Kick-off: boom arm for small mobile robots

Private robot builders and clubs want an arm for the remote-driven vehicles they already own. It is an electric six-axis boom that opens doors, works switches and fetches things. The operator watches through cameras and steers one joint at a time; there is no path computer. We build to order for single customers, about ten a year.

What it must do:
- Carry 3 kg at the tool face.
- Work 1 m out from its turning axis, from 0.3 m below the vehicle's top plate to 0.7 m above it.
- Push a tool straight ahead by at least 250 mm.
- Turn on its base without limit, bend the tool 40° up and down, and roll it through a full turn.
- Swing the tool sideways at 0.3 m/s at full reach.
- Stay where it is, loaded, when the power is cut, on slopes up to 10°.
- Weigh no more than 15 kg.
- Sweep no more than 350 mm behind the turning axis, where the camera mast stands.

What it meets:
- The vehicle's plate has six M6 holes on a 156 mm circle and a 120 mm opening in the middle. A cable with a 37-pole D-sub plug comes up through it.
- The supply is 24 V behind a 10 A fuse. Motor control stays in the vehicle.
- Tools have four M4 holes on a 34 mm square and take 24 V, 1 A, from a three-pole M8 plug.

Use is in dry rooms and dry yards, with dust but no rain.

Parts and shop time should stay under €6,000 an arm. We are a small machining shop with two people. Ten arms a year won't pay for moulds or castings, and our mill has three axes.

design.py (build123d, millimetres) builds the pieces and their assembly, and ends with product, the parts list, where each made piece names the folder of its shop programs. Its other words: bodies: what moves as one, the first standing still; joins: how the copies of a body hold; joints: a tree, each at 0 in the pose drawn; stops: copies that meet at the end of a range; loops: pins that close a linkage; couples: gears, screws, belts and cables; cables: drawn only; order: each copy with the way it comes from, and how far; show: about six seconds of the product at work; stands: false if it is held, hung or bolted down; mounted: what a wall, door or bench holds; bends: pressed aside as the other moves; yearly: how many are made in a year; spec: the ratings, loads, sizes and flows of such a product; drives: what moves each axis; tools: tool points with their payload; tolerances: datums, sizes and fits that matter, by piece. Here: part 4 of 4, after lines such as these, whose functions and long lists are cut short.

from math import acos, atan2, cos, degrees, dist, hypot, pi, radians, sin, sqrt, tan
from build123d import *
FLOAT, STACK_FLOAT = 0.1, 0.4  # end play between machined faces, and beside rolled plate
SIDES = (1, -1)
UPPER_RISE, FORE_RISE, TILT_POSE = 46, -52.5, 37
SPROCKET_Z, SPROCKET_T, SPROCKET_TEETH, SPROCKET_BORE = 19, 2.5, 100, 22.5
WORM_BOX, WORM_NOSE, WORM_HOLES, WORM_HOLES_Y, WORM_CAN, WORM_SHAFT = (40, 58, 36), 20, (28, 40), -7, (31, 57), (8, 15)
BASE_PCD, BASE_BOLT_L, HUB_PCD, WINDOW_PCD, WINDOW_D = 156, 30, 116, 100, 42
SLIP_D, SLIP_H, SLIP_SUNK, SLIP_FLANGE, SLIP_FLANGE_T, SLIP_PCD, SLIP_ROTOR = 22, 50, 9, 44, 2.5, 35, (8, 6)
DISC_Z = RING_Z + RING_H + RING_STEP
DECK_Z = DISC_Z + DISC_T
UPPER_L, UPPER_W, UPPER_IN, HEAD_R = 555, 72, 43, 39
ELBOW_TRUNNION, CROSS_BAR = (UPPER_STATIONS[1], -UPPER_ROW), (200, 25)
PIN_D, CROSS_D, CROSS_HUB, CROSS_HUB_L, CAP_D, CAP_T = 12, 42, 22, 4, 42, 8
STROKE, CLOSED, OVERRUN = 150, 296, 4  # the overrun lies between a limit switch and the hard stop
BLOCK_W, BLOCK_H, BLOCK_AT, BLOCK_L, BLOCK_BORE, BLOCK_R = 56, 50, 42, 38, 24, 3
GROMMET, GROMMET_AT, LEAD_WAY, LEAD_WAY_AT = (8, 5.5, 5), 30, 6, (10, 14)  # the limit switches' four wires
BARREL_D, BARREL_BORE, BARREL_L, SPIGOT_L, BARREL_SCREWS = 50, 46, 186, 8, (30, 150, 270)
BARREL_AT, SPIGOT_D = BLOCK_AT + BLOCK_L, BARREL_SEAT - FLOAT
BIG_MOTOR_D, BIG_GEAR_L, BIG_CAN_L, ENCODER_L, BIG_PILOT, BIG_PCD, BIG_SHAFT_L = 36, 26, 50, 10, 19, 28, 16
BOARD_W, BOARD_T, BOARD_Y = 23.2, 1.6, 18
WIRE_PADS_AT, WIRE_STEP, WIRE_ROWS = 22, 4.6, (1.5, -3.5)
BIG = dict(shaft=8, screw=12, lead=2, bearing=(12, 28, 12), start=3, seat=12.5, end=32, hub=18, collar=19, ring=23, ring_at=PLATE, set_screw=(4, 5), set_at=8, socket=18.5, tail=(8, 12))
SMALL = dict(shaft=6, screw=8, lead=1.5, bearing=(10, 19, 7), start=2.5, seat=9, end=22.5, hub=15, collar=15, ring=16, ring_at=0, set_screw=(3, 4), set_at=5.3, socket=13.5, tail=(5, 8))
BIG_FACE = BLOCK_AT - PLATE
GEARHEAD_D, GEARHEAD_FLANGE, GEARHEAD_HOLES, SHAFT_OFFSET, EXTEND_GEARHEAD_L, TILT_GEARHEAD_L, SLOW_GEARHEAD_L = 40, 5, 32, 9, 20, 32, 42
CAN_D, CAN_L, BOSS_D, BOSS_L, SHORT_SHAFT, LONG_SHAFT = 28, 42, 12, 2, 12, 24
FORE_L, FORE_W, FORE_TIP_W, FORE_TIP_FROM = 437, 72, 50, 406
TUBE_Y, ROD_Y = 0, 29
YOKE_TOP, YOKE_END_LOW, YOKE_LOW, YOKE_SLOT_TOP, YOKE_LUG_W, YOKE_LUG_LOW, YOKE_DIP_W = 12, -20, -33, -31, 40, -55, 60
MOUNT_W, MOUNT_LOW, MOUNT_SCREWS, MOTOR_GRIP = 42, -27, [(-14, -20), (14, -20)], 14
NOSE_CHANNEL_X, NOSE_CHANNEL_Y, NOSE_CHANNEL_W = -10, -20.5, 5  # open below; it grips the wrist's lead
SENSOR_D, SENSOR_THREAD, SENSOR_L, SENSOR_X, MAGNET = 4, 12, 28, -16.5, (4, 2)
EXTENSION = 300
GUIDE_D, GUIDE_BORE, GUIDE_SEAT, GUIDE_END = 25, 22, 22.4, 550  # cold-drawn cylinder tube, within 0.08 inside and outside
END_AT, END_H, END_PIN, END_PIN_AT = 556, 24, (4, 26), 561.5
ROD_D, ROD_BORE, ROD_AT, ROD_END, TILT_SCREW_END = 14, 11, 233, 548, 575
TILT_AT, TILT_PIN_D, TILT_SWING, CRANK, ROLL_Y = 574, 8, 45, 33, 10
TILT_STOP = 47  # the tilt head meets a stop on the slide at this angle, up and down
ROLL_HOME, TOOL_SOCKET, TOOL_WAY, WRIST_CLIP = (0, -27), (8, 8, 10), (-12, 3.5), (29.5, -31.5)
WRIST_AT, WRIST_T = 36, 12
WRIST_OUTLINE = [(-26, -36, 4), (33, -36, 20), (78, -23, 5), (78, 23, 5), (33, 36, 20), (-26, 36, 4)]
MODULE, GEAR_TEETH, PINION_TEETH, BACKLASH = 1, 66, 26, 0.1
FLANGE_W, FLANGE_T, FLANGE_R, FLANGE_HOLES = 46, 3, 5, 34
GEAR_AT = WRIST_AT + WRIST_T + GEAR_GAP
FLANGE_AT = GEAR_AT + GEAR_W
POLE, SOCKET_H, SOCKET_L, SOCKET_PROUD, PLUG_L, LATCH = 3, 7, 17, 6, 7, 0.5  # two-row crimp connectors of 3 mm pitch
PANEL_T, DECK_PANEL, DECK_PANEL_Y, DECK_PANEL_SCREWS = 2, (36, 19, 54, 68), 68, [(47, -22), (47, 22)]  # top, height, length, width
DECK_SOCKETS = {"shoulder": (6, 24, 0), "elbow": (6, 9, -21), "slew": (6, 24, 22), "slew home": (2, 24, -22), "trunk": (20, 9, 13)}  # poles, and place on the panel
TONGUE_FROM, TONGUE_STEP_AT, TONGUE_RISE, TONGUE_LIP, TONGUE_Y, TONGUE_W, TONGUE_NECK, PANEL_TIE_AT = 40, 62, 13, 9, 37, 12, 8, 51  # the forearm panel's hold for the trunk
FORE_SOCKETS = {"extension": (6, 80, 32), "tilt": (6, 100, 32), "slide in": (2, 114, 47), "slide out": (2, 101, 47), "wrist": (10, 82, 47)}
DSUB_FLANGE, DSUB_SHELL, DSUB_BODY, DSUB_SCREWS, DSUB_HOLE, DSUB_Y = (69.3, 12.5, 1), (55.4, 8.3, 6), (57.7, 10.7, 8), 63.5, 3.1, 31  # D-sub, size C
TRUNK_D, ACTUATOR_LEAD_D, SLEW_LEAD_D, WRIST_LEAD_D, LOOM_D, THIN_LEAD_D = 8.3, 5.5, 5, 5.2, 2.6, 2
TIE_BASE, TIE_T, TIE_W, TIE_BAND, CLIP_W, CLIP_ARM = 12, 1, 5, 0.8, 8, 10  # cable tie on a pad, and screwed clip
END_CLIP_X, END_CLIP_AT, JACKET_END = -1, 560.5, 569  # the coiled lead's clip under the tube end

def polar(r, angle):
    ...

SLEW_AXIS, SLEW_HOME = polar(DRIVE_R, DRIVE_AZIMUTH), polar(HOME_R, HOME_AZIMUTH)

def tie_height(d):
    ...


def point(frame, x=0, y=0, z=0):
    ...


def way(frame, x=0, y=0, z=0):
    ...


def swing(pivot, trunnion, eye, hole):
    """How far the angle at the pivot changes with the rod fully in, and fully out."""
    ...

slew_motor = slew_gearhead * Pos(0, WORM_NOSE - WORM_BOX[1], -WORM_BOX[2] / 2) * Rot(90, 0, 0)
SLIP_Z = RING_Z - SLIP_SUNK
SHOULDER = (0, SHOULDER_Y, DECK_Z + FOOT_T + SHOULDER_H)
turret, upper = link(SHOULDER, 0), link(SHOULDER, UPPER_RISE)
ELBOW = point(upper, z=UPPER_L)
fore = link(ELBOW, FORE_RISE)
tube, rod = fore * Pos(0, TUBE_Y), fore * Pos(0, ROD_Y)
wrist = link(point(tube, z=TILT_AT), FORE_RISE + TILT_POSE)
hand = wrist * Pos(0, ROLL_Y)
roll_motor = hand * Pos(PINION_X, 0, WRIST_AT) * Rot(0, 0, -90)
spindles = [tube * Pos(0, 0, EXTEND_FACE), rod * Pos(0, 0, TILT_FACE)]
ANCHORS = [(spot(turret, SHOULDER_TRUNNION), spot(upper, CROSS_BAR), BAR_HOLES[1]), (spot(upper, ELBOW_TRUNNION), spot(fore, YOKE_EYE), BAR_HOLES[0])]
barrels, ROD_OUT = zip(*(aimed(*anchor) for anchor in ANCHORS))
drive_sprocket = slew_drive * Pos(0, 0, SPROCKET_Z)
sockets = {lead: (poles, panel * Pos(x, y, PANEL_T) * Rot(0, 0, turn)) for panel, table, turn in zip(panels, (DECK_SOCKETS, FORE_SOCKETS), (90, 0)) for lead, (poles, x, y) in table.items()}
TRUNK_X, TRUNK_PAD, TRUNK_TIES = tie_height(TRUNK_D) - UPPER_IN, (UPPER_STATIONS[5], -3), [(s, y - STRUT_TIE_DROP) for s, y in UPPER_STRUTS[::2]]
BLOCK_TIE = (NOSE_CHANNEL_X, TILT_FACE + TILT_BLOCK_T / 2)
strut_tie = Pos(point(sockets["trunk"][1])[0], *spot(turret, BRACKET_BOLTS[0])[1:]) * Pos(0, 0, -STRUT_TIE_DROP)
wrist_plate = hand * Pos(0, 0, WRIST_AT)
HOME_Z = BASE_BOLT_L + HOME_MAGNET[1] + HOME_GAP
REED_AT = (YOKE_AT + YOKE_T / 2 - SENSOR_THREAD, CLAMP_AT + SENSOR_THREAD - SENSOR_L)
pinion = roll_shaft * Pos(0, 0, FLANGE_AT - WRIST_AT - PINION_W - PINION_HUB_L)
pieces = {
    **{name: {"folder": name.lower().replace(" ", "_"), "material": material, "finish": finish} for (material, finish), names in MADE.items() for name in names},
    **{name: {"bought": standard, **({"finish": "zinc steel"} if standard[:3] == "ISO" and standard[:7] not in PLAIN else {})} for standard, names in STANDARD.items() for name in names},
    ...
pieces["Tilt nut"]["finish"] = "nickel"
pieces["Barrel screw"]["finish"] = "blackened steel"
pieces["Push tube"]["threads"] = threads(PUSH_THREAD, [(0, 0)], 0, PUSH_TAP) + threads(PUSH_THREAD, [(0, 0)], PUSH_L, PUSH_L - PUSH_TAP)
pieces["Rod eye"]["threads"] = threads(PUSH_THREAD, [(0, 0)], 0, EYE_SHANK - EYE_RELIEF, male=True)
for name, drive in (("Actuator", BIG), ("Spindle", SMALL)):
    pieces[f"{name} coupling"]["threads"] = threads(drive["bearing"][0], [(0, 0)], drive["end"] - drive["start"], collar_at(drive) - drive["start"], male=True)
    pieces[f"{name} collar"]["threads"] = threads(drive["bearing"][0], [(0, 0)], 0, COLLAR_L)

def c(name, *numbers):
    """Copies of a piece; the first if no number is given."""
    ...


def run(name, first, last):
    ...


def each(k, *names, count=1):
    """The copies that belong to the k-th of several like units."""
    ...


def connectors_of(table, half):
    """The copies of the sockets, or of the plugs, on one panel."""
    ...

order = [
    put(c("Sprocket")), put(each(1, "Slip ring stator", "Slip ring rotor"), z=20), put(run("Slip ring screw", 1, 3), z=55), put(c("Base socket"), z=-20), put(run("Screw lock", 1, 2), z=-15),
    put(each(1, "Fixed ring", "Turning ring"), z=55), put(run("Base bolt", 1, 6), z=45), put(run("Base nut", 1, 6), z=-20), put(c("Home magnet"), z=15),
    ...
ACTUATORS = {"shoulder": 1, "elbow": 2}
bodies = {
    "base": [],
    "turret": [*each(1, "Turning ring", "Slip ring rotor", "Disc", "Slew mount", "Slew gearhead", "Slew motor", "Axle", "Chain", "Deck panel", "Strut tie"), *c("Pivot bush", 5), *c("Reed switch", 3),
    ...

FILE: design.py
# Every screw without a lock nut goes in with a medium threadlocker that suits plastics; so does each reed switch, which is screwed in to its gap.
# The bronze nuts, the rod eyes and the lead screws' tails take torque both ways, and are bonded in their threads.
# Lead screws, trunnions, slide key, guide pin and crank rollers run in a lithium grease with PTFE.
joins = [[a, b, how] for a, others, how in [
    ("Spool-1", c("Pivot bush", 1, 2) + c("Upper plate", 1, 2), "press"), ("Spool-2", c("Pivot bush", 3, 4) + c("Upper plate", 1, 2), "press"),
    *[(f"Spool-{k}", each(k, "Spool dowel", count=4), "press") for k in (1, 2)], *[(f"Upper plate-{k}", c("Spool dowel", *range(k, 9, 2)), "press") for k in (1, 2)],
    ("Slew mount-1", c("Pivot bush", 5), "press"), ("Yoke-1", each(1, "Yoke dowel", "Diamond pin", count=2), "press"), ("Guide tube-1", ["Tilt block-1", "Clamp block-1"], "clamp"),
    ("Piston-1", ["Slide tube-1", "Magnet-1"], "press"), ("Tube end-1", ["Tube end pin-1", "Guide pin-1"], "press"), ("Pinion-1", ["Pinion bush-1"], "press"),
    ("Lug-1", ["Crank pin-1"], "press"), ("Left lug-1", ["Crank pin-2"], "press"), ("Roll gear-1", ["Roll shaft-1", "Magnet-2", *run("Tool bush", 1, 4)], "press"), ("Wrist plate-1", c("Roll bearing outer", 1, 2), "press"),
    ("Slide tube-1", ["Extension nut-1"], "glue"), ("Tilt rod-1", ["Tilt nut-1"], "glue"), ("Spindle coupling-1", ["Extension screw-1"], "glue"), ("Spindle coupling-2", ["Tilt screw-1"], "glue"),
    ("Fixed ring-1", c("Home magnet"), "glue"), ("Upper plate-2", c("Trunk tie"), "glue"), ("Tilt block-1", c("Trunk tie", 2), "glue"),
    *[(f"Strut-{2 * k}", c("Strut tie", k), "tie") for k in (1, 2, 3)], ("Forearm panel-1", c("Panel tie"), "tie"),
] for b in others]
for panel, table in (("Deck panel-1", DECK_SOCKETS), ("Forearm panel-1", FORE_SOCKETS)):
    joins += [[half, other, "snap"] for half, mate in zip(connectors_of(table, "socket"), connectors_of(table, "plug")) for other in (panel, mate)]
for (name, k), plate in zip(ACTUATORS.items(), ("Bracket", "Upper plate")):
    bodies[f"{name} barrel"] = [*each(k, "Actuator motor", "Motor plate", "Grommet", "Actuator ring", "Actuator bearing outer", "Drive block", "Switch board", "Carrier rod", "Barrel", "Front cap", "Rod seal"),
                                *each(k, "Limit switch", "Switch lever", "Side bar", "Trunnion bolt", count=2), *each(k + 2, "Pivot sleeve", count=2),
                                *each(k, "Actuator motor screw", "Motor plate screw", "Side bar screw", count=4), *each(k, "Barrel screw", count=6)]
    bodies[f"{name} ram"] = each(k, "Actuator nut", "Push tube", "Carrier", "Rod eye")
    bodies[f"{name} screw"] = each(k, "Actuator shaft", "Actuator coupling", "Actuator set screw", "Actuator bearing inner", "Actuator collar", "Actuator screw", "Actuator tip", "Actuator tip screw")
    joins += [[*pair, "press"] for pair in (each(k, "Drive block", "Grommet"), *zip(c(plate, 1, 2), each(k, "Trunnion bush", count=2)))]
    joins += [[*each(k, a, b), "glue"] for a, b in (("Push tube", "Actuator nut"), ("Push tube", "Rod eye"), ("Actuator coupling", "Actuator screw"))]
    joins += [[switch, *each(k, "Switch board"), "solder"] for switch in each(k, "Limit switch", count=2)]

LIFT = [-1, 0, 0]


def joint(name, kind, on, moves, frame, axis=None, **more):
    return {"name": name, "type": kind, "on": on, "moves": moves, "at": point(frame), "axis": axis or way(frame, z=1), **more}


joints = [
    joint("slew", "hinge", "base", "turret", Pos(0, 0, DISC_Z)),
    joint("shoulder", "hinge", "turret", "upper arm", upper, LIFT, range=[-a for a in swing(SHOULDER, *ANCHORS[0])[::-1]]),
    joint("elbow", "hinge", "upper arm", "forearm", fore, LIFT, range=swing(ELBOW, *ANCHORS[1])),
    joint("extension", "slide", "forearm", "slide", tube * Pos(0, 0, GUIDE_END), range=[0, EXTENSION], after={"tilt": 0}),
    joint("tilt", "hinge", "slide", "wrist", wrist, LIFT, range=[-TILT_SWING - TILT_POSE, TILT_SWING - TILT_POSE], after={"extension": 0}),
    joint("roll", "hinge", "wrist", "flange", hand * Pos(0, 0, GEAR_AT)),
    joint("slew rotor", "hinge", "turret", "slew rotor", drive_sprocket),
    joint("roll rotor", "hinge", "wrist", "roll rotor", pinion),
    joint("extension spindle", "hinge", "forearm", "extension spindle", spindles[0]),
    joint("tilt spindle", "hinge", "forearm", "tilt spindle", spindles[1]),
    joint("tilt rod", "slide", "forearm", "tilt rod", rod * Pos(0, 0, ROD_AT), range=[CRANK * (sin(radians(TILT_POSE)) - sin(radians(TILT_SWING))), EXTENSION + CRANK * (sin(radians(TILT_POSE)) + sin(radians(TILT_SWING)))]),
]
loops = [{"type": "slot", "between": ["tilt rod", "wrist"], "at": point(wrist, y=CRANK), "axis": LIFT, "along": way(fore, y=1)}]
couples = [
    {"follows": "slew rotor", "drive": "slew", "between": ["Drive sprocket-1", "Sprocket-1"], "belt": "Chain-1", "crossed": True},
    {"follows": "roll rotor", "drive": "roll", "ratio": -GEAR_TEETH / PINION_TEETH, "between": ["Pinion-1", "Roll gear-1"]},
    {"follows": "extension spindle", "drive": "extension", "ratio": -360 / SMALL["lead"], "between": ["Extension screw-1", "Extension nut-1"], "unit": True},
    {"follows": "tilt spindle", "drive": "tilt rod", "ratio": -360 / SMALL["lead"], "between": ["Tilt screw-1", "Tilt nut-1"], "unit": True},
]
for (name, k), stand, works, barrel, out, (trunnion, eye, _) in zip(ACTUATORS.items(), ("turret", "upper arm"), ("upper arm", "forearm"), barrels, ROD_OUT, ANCHORS):
    joints += [joint(f"{name} barrel", "hinge", stand, f"{name} barrel", Pos(*trunnion), LIFT),
               joint(f"{name} ram", "slide", f"{name} barrel", f"{name} ram", barrel * Pos(0, 0, BARREL_AT + BARREL_L), range=[-out, STROKE - out]),
               joint(f"{name} screw", "hinge", f"{name} barrel", f"{name} screw", barrel * Pos(0, 0, BIG_FACE))]
    loops.append({"between": [f"{name} ram", works], "at": eye, "axis": LIFT})
    couples.append({"follows": f"{name} screw", "drive": f"{name} ram", "ratio": -360 / BIG["lead"], "between": each(k, "Actuator screw", "Actuator nut"), "unit": True})


def on(body, frame, *corners):
    """Corners of a cable's way on one body: x, y, z in that frame, and the radius there if it is more than the least."""
    return [(body, Vector(point(frame, *corner[:3])), corner[3:]) for corner in corners]


def laid(d, *stretches):
    """Straight from corner to corner, with an arc at each. The arc at a body's first corner spans the joint."""
    corners = [corner for stretch in stretches for corner in stretch]
    headings = [(b[1] - a[1]).normalized() for a, b in zip(corners, corners[1:])]
    stops = [(*corners[0][:2], headings[0])]
    for (last, *_), (body, at, radius), before, after in zip(corners, corners[1:], headings, headings[1:]):
        back = max([CABLE_BEND * d, *radius]) * tan(radians(before.get_angle(after) / 2))
        stops += [(last, at - before * back, before), (body, at + after * back, after)]
    stops.append((*corners[-1][:2], headings[-1]))
    return [[body, list(at), list(heading)] for k, (body, at, heading) in enumerate(stops) if k == len(stops) - 1 or (at - stops[k + 1][1]).length > 0.01]


def cable(d, *stretches, finish="black rubber"):
    return {"d": d, "finish": finish, "through": laid(d, *stretches)}


def at_connector(lead, x, *heights):
    return on("turret" if lead in DECK_SOCKETS else "forearm", sockets[lead][1], *[(x, 0, z) for z in heights])

def from_plug(lead, straight, x=0):
    return at_connector(lead, x, SOCKET_PROUD + PLUG_L, SOCKET_PROUD + PLUG_L + straight)


def into_socket(lead, straight, x=0):
    return at_connector(lead, x, SOCKET_PROUD - SOCKET_L - straight, SOCKET_PROUD - SOCKET_L)


def stator_loom(side, y, window, cup):
    """From the slip ring's tail, up through a window of the sprocket, to the solder cups of the base's socket."""
    low, high, cups = SLIP_Z - LOOM_BEND, DISC_Z - 5, SPROCKET_Z + DSUB_BODY[2]
    return cable(LOOM_D, on("base", Pos(), *[(side * x, *rest) for x, *rest in [(3, y, SLIP_Z), (3, y, low), (window, y, low), (window, y, high), (cup, DSUB_Y, high), (cup, DSUB_Y, cups)]]))


def rotor_loom(lead, column, row, x=0):
    """From the slip ring's head, under the front strut and along the deck, into a socket from below."""
    top, rise, across_x = SLIP_Z + SLIP_H + SLIP_ROTOR[1], LOOM_BEND + row * LOOM_D, column * LOOM_D
    near, far, deck = (0.5 - row) * LOOM_D, 2 * LOOM_BEND + (0.6 + row) * LOOM_D, DECK_PANEL[1] + PANEL_T + SOCKET_PROUD - SOCKET_L - LOOM_BEND
    return cable(LOOM_D, on("turret", Pos(), (across_x, near, top), (across_x, near, top + rise), (across_x, far, top + rise), (across_x, far, DECK_Z + deck)), into_socket(lead, LOOM_BEND, x))


def switch_wire(name, barrel, column, row):
    """From the motor's cap through grommet and drive block to a pad of the switch board."""
    x, turn = LEAD_WAY_AT[0] + (0.5 - column) * WIRE_PITCH, (row - 0.5) * WIRE_PITCH
    down, over, under, pad = BLOCK_AT + GROMMET_AT - turn, BLOCK_H / 2 + 7 - turn, LEAD_WAY_AT[1] - 0.4 - turn, BARREL_AT + FLOAT + WIRE_PADS_AT + row * WIRE_STEP
    rear, pad_x = MOTOR_REAR - 7 + turn, -WIRE_ROWS[1 - column]
    way_in = [(x, 8 + turn, MOTOR_REAR), (x, 8 + turn, rear), (x, 21 - turn, rear), (x, 21 - turn, 10), (x, over, BIG_FACE), (x, over, down), (x, under, down), (x, under, BARREL_AT + SPIGOT_L)]
    return cable(WIRE_D, on(f"{name} barrel", barrel, *way_in, (pad_x, BOARD_Y - 6, pad), (pad_x, BOARD_Y, pad)), finish=("red plastic", "black plastic")[row])


def beside(stretch, frame, shift):
    return [(body, at + Vector(way(frame, 1, 1, 1)) * shift, radius) for body, at, radius in stretch]


def motor_leads(body, cap, route, end):
    """The red and the black lead from a motor's cap, and its encoder's lead between them."""
    return [cable(d, on(body, cap, (3 * k, 0, 0), (3 * k, 0, -10)), beside(route, cap, 1.2 * k), end(k), finish=finish)
            for k, d, finish in ((-1, 1.2, "red plastic"), (1, 1.2, "black plastic"), (0, THIN_LEAD_D, "black rubber"))]


def twin(frame, *stretches):
    """The two leads of a reed switch, or of the tool's socket."""
    return [cable(1, *[beside(stretch, frame, 0.35 * k) for stretch in stretches], finish=finish) for k, finish in zip(SIDES, ("brown plastic", "black plastic"))]


def fan_out(lead, d, straight, x, y):
    return cable(d, on("forearm", fore, (TRUNK_END[0] + x, TRUNK_END[1] + y, TRUNK_END[2])), into_socket(lead, straight))


def into_clip(y, z):
    """Through the wrist's clip, that far off its middle."""
    return on("wrist", wrist_plate, *[(x, WRIST_CLIP[1] + y, CLIP_Z + z) for x in (BREAKOUT_X + 9, WRIST_CLIP[0] - CLIP_W / 2)])


def over_tilt(*leads):
    """The wrist lead's jacket ends just past the tube end's clip. From the wrist's clip to there its cores hang loose, as the jacket is too stiff for so short a bow."""
    for lead in leads:
        _, y, z = (wrist_plate.inverse() * Pos(*lead["through"][-1][1])).position
        lead["through"].append(["slide", point(fore, END_CLIP_X + CLIP_Z - z, END_CLIP_Y + y - WRIST_CLIP[1], JACKET_END), way(fore, z=-1)])
    return leads


CABLE_BEND, LOOM_BEND, WIRE_D, WIRE_PITCH = 3.2, 8.5, 1.6, 1.7  # the least radius is in diameters
MOTOR_REAR = BIG_FACE - BIG_GEAR_L - BIG_CAN_L - ENCODER_L
caps = [frame * Pos(0, SHAFT_OFFSET, -length - CAN_L) for frame, length in zip((*spindles, roll_motor), (EXTEND_GEARHEAD_L, TILT_GEARHEAD_L, SLOW_GEARHEAD_L))]
TRUNK_END, BLOCK_TIE_Y = (-TONGUE_Y, YOKE_TOP + PANEL_T + TONGUE_RISE + TRUNK_D / 2, PANEL_TIE_AT + TIE_W), MOUNT_LOW - tie_height(TRUNK_D)
TRUNK_BOW, TRUNK_LEAD_OUT, TRUNK_FLEX = (-28, 62, 32), 25, 36  # the bow's crown, the straight from each tie to its corner, and the radius there
TRUNK_LOOP, TRUNK_LOOP_CORNER = 37, -44  # the elbow's loop stands that far off the pivot, and has its corner at that station of the forearm
END_CLIP_Y, CLIP_Z, BREAKOUT_X = TUBE_Y - END_H / 2 - tie_height(WRIST_LEAD_D), -tie_height(WRIST_LEAD_D), WRIST_CLIP[0] + CLIP_W
COIL_CENTRE, COIL_R, COIL_FROM, COIL_AT, COIL_L, COIL_QUARTERS = (-17, -40), 10, 120, 452, 86, 66
# The lead is bought with its coil moulded in. It stretches evenly from the nose to the tube end; half of its turns are given to each
coil = [["forearm" if k < COIL_QUARTERS / 2 else "slide", point(fore * Pos(*COIL_CENTRE), *polar(COIL_R, COIL_FROM + 90 * k), COIL_AT + COIL_L * k / COIL_QUARTERS), way(fore, *polar(1, COIL_FROM + 90 * k + 90))]
        for k in range(COIL_QUARTERS + 1)]
wrist_lead = [
    *laid(WRIST_LEAD_D, from_plug("wrist", 36), on("forearm", fore, (-36, -37, 145), (BLOCK_TIE[0], BLOCK_TIE_Y - 1.2, 172), (BLOCK_TIE[0], BLOCK_TIE_Y - 1.2, 215), (NOSE_CHANNEL_X, -28.5, 380), (NOSE_CHANNEL_X, -28.5, FORE_L - 2))),
    *coil, *laid(WRIST_LEAD_D, on("slide", fore, (END_CLIP_X, END_CLIP_Y, END_AT), (END_CLIP_X, END_CLIP_Y, JACKET_END)))]

# Electrics. The vehicle's controller is left out: the harness ends at the D-sub socket under the sprocket.
# The vehicle's plate takes the base bolts, and has an opening of 120 under the slip ring, through which that socket is plugged.
# Motor rail: 24 V from the vehicle's battery, 10 A fuse, through the relay that the latching stop button drops, to six H-bridges and the tool's output.
# Logic rail: 5 V, 0.15 A from the controller, for the encoders and reed switches; it stays on after a stop.
# The slip ring's 36 ways bear 2 A each. Its own wires run in looms to the D-sub, and to the five sockets of the deck panel:
#   1-4    shoulder actuator, 2.1 A, two ways a pole, H-bridge 1, limited to 3 A; lead of 2 x 0.5 and 4 x 0.14 mm2
#   5-8    elbow actuator, likewise, H-bridge 2
#          Four wires of 0.5 mm2 take the motor's current from its cap through the limit switches on the board and back.
#   9-10   slew motor, 1.5 A, H-bridge 3, limited to 2 A; lead of 2 x 0.34 and 4 x 0.14 mm2
#   11-14  extension and tilt motors, 0.8 A, H-bridges 4 and 5, limited to 1.5 A; trunk of 20 x 0.25 mm2 to the forearm panel
#   15-16  roll motor, 0.5 A, H-bridge 6, limited to 0.8 A; trunk, and wrist lead of 10 x 0.14 mm2
#   17-18  logic rail, looped from socket to socket;  19-30  channels A and B of the six Hall encoders, to counter inputs, in their motors' leads
#   31-34  reed switches, to digital inputs: slew home (deck panel), slide in and slide out (trunk), roll home (trunk and wrist lead)
#   35-36  tool, 24 V, limited to 1 A; trunk, wrist lead and the M8 socket in the wrist plate
# Homing: each actuator runs in until its limit switch opens and its encoder stands; extension, slew and roll run to their reed switches;
# the tilt runs at low current against its lower stop. From there the encoders give all six angles, and the controller keeps the tool off floor and vehicle.
cables = [
    *[stator_loom(side, *loom) for side in SIDES for loom in ((-2, 38, 22), (2, 34, 8))],
    rotor_loom("trunk", -1, 0, 10), rotor_loom("slew", -1, 1), rotor_loom("trunk", 0, 0, -6), rotor_loom("shoulder", 0, 1), rotor_loom("elbow", 1, 0), rotor_loom("slew home", 1, 1),
    cable(SLEW_LEAD_D, from_plug("slew", 17), on("turret", Pos(), (SLEW_AXIS[0], 82, 101)), on("turret", slew_motor, *[(0, -WORM_CAN[0] / 2 - lift, WORM_CAN[1] + ENCODER_L / 2) for lift in (17, 0)])),
    *twin(Pos(), from_plug("slew home", 15), on("turret", Pos(), (SLEW_HOME[0], 85, 94), (*SLEW_HOME, 85), (*SLEW_HOME, HOME_Z + SENSOR_L))),
    cable(ACTUATOR_LEAD_D, from_plug("shoulder", 19), on("turret", Pos(), (0, 122, 98), (0, 145, 53), (0, 195, 53)), on("shoulder barrel", barrels[0], *[(0, -BIG_MOTOR_D / 2 + 0.3 - drop, MOTOR_REAR + ENCODER_L / 2) for drop in (28, 0)])),
    cable(ACTUATOR_LEAD_D, from_plug("elbow", 25), on("upper arm", upper, (18, 27, -22, 70), (12, 27, 30)), on("elbow barrel", barrels[1], (0, -6, MOTOR_REAR - 25), (0, -6, MOTOR_REAR))),
    *[switch_wire(name, barrel, column, row) for name, barrel in zip(ACTUATORS, barrels) for column in (0, 1) for row in (0, 1)],
    # The strut tie keeps the trunk's bend at the plug still. From there a slack bow over the spool takes the shoulder's swing, on 3.5 diameters or more.
    # The loop round the elbow does likewise between the last strut and the forearm panel's tongue. Pads carry only the leads' weight.
    cable(TRUNK_D, from_plug("trunk", point(strut_tie)[2] - point(sockets["trunk"][1], z=SOCKET_PROUD + PLUG_L)[2]),
          on("upper arm", strut_tie, (0, -TRUNK_LEAD_OUT, 0, TRUNK_FLEX)), on("upper arm", upper, (*TRUNK_BOW, TRUNK_FLEX), (TRUNK_X, TRUNK_TIES[0][1], TRUNK_TIES[0][0] - TRUNK_LEAD_OUT, TRUNK_FLEX),
             (TRUNK_X, TRUNK_TIES[0][1], TRUNK_TIES[0][0] + TIE_BASE), (TRUNK_X, TRUNK_PAD[1], CROSS_BAR[0] - CROSS_D / 2), (TRUNK_X, TRUNK_PAD[1], TRUNK_PAD[0] + TRUNK_LEAD_OUT),
             *[(TRUNK_X, TRUNK_TIES[1][1], TRUNK_TIES[1][0] + side * TRUNK_LEAD_OUT, TRUNK_FLEX) for side in SIDES[::-1]], (TRUNK_END[0], TRUNK_LOOP, UPPER_L - TRUNK_LEAD_OUT, TRUNK_FLEX)),
          on("forearm", fore, (TRUNK_END[0], TRUNK_LOOP, TRUNK_LOOP_CORNER, TRUNK_FLEX), (*TRUNK_END[:2], TONGUE_FROM, TRUNK_FLEX), TRUNK_END)),
    fan_out("extension", LOOM_D, 9.5, 2, -1.4), fan_out("tilt", LOOM_D, 12.2, 2, 1.4), fan_out("wrist", LOOM_D, 9.5, -1, -2.2), fan_out("slide out", THIN_LEAD_D, 12, -2.6, 0), fan_out("slide in", THIN_LEAD_D, 14, -1, 2.4),
    *motor_leads("forearm", caps[0], on("forearm", fore, (-21, -9, 35)), lambda k: from_plug("extension", 10, 3 * k)[::-1]),
    *motor_leads("forearm", caps[1], on("forearm", fore, (-21, 32, 58), (-21, -17, 58)), lambda k: from_plug("tilt", 16, 3 * k)[::-1]),
    *twin(fore, on("forearm", fore, (SENSOR_X, 0, REED_AT[0] + SENSOR_L), (SENSOR_X, 0, 168), (-24, -28, 168), (-36, -30, 150), (-38, -30.5, 125)), from_plug("slide in", 20)[::-1]),
    *twin(fore, on("forearm", fore, (SENSOR_X, 0, REED_AT[1]), (SENSOR_X, 0, FORE_L + 3), (NOSE_CHANNEL_X, -25, FORE_L + 3), (NOSE_CHANNEL_X, -25, 380),
                   (BLOCK_TIE[0], BLOCK_TIE_Y + 2.7, 215), (BLOCK_TIE[0], BLOCK_TIE_Y + 2.7, 170), (-33, -32, 147), (-33, -32, 120)), from_plug("slide out", 25)[::-1]),
    {"d": WRIST_LEAD_D, "finish": "black rubber", "through": wrist_lead},
    *over_tilt(
        *motor_leads("wrist", caps[2], on("wrist", wrist_plate, (37, -4, -SLOW_GEARHEAD_L - CAN_L - 10), (36, -2, -62), (28, 10, -42), (32, -22, -26), (BREAKOUT_X + 10, -29, -18)), lambda k: into_clip(1.6 * k, 0.6)),
        *twin(wrist_plate, on("wrist", wrist_plate, (*ROLL_HOME, WRIST_T - SENSOR_L), (*ROLL_HOME, -21), (4, -38, -21), (BREAKOUT_X + 9, -36, -13)), into_clip(-1, -1.2)),
        *twin(wrist_plate, on("wrist", wrist_plate, (WRIST_OUTLINE[0][0] + TOOL_SOCKET[1], 0, WRIST_T / 2), (TOOL_WAY[0], 0, WRIST_T / 2), (TOOL_WAY[0], 0, -4), (TOOL_WAY[0], -38, -10), (BREAKOUT_X + 9, -38, -10)), into_clip(1, -1.2))),
]

product = {
    "name": "DIY hobby robot arm",
    "yearly": 10,
    "pieces": pieces,
    "bodies": bodies,
    "joins": joins,
    "joints": joints,
    "loops": loops,
    "couples": couples,
    "stops": [{"joint": "tilt", "at": side * TILT_STOP - TILT_POSE, "between": ["Tilt head-1", stop]} for side, stop in zip(SIDES, ("Stop washer-1", "Tube end-1"))],
    "bends": [[lever, *each(k, "Carrier")] for k in ACTUATORS.values() for lever in each(k, "Switch lever", count=2)],
    # No axis needs a brake: the four screws and the slew's worm lock themselves, and the friction of its gearhead holds the roll.
    # Each actuator gives 1400 N at 6.7 mm/s; shoulder, elbow and tilt are rated at their shortest levers, of 70, 97 and 23 mm.
    # The tilt rod runs at up to 16 mm/s, so it keeps up with the extension.
    "drives": [
        {"joint": "slew", "by": ["Slew gearhead-1", "Slew shaft-1"], "rated": 25, "peak": 35, "speed": 18},
        {"joint": "shoulder", "by": ["Actuator motor-1", "Actuator shaft-1"], "rated": 97, "peak": 135, "speed": 3},
        {"joint": "elbow", "by": ["Actuator motor-2", "Actuator shaft-2"], "rated": 134, "peak": 185, "speed": 3},
        {"joint": "extension", "by": ["Extension gearhead-1", "Extension shaft-1"], "rated": 255, "peak": 480, "speed": 13.7},
        {"joint": "tilt", "by": ["Tilt gearhead-1", "Tilt shaft-1"], "rated": 5.1, "peak": 9.5, "speed": 28, "with": "extension"},
        {"joint": "roll", "by": ["Roll gearhead-1", "Roll motor shaft-1"], "rated": 2.7, "peak": 4.3, "speed": 70},
    ],
    "tools": [{"on": "Flange-1", "at": point(hand, z=FLANGE_AT + FLANGE_T), "payload_kg": 3}],
    "cables": cables,
    "order": order,
    "tolerances": {"together": [["Spool", "Upper plate"]]},
    "stands": False,
    "mounted": run("Base bolt", 1, 6),
    "show": [
        {"move": {"shoulder": 22, "elbow": 15, "extension": 0, "tilt": -30}, "seconds": 1.2},
        {"move": {"slew": 70, "elbow": 30, "extension": 0, "tilt": -30}, "seconds": 1.2},
        {"move": {"extension": 280, "tilt": -10}, "seconds": 1.2},
        {"move": {"roll": 180, "extension": 280, "tilt": -60}, "seconds": 1},
        {"move": {"extension": 0, "roll": 0, "slew": 0, "shoulder": 12, "elbow": -10, "tilt": -20}, "seconds": 1.4},
        {"move": {"shoulder": 0, "elbow": 0, "extension": 0, "tilt": 0}, "seconds": 0.8},
    ],
    "spec": {
        "grams": 12000,
        "volts": 24,
        "watts": 175,
        "mates": [["Sprocket-1", f"PCD {BASE_PCD}"], ["Flange-1", f"holes {FLANGE_HOLES}"]],
        "loads": [{"on": "Flange-1", "newtons": 30, "way": [0, 0, -1]}],
        "work": [{"drive": f"{name} ram", "by": "motor", "out": f"{name} ram", "travel": STROKE, "newtons": 1250, "rated": 1400} for name in ACTUATORS],
    },
}
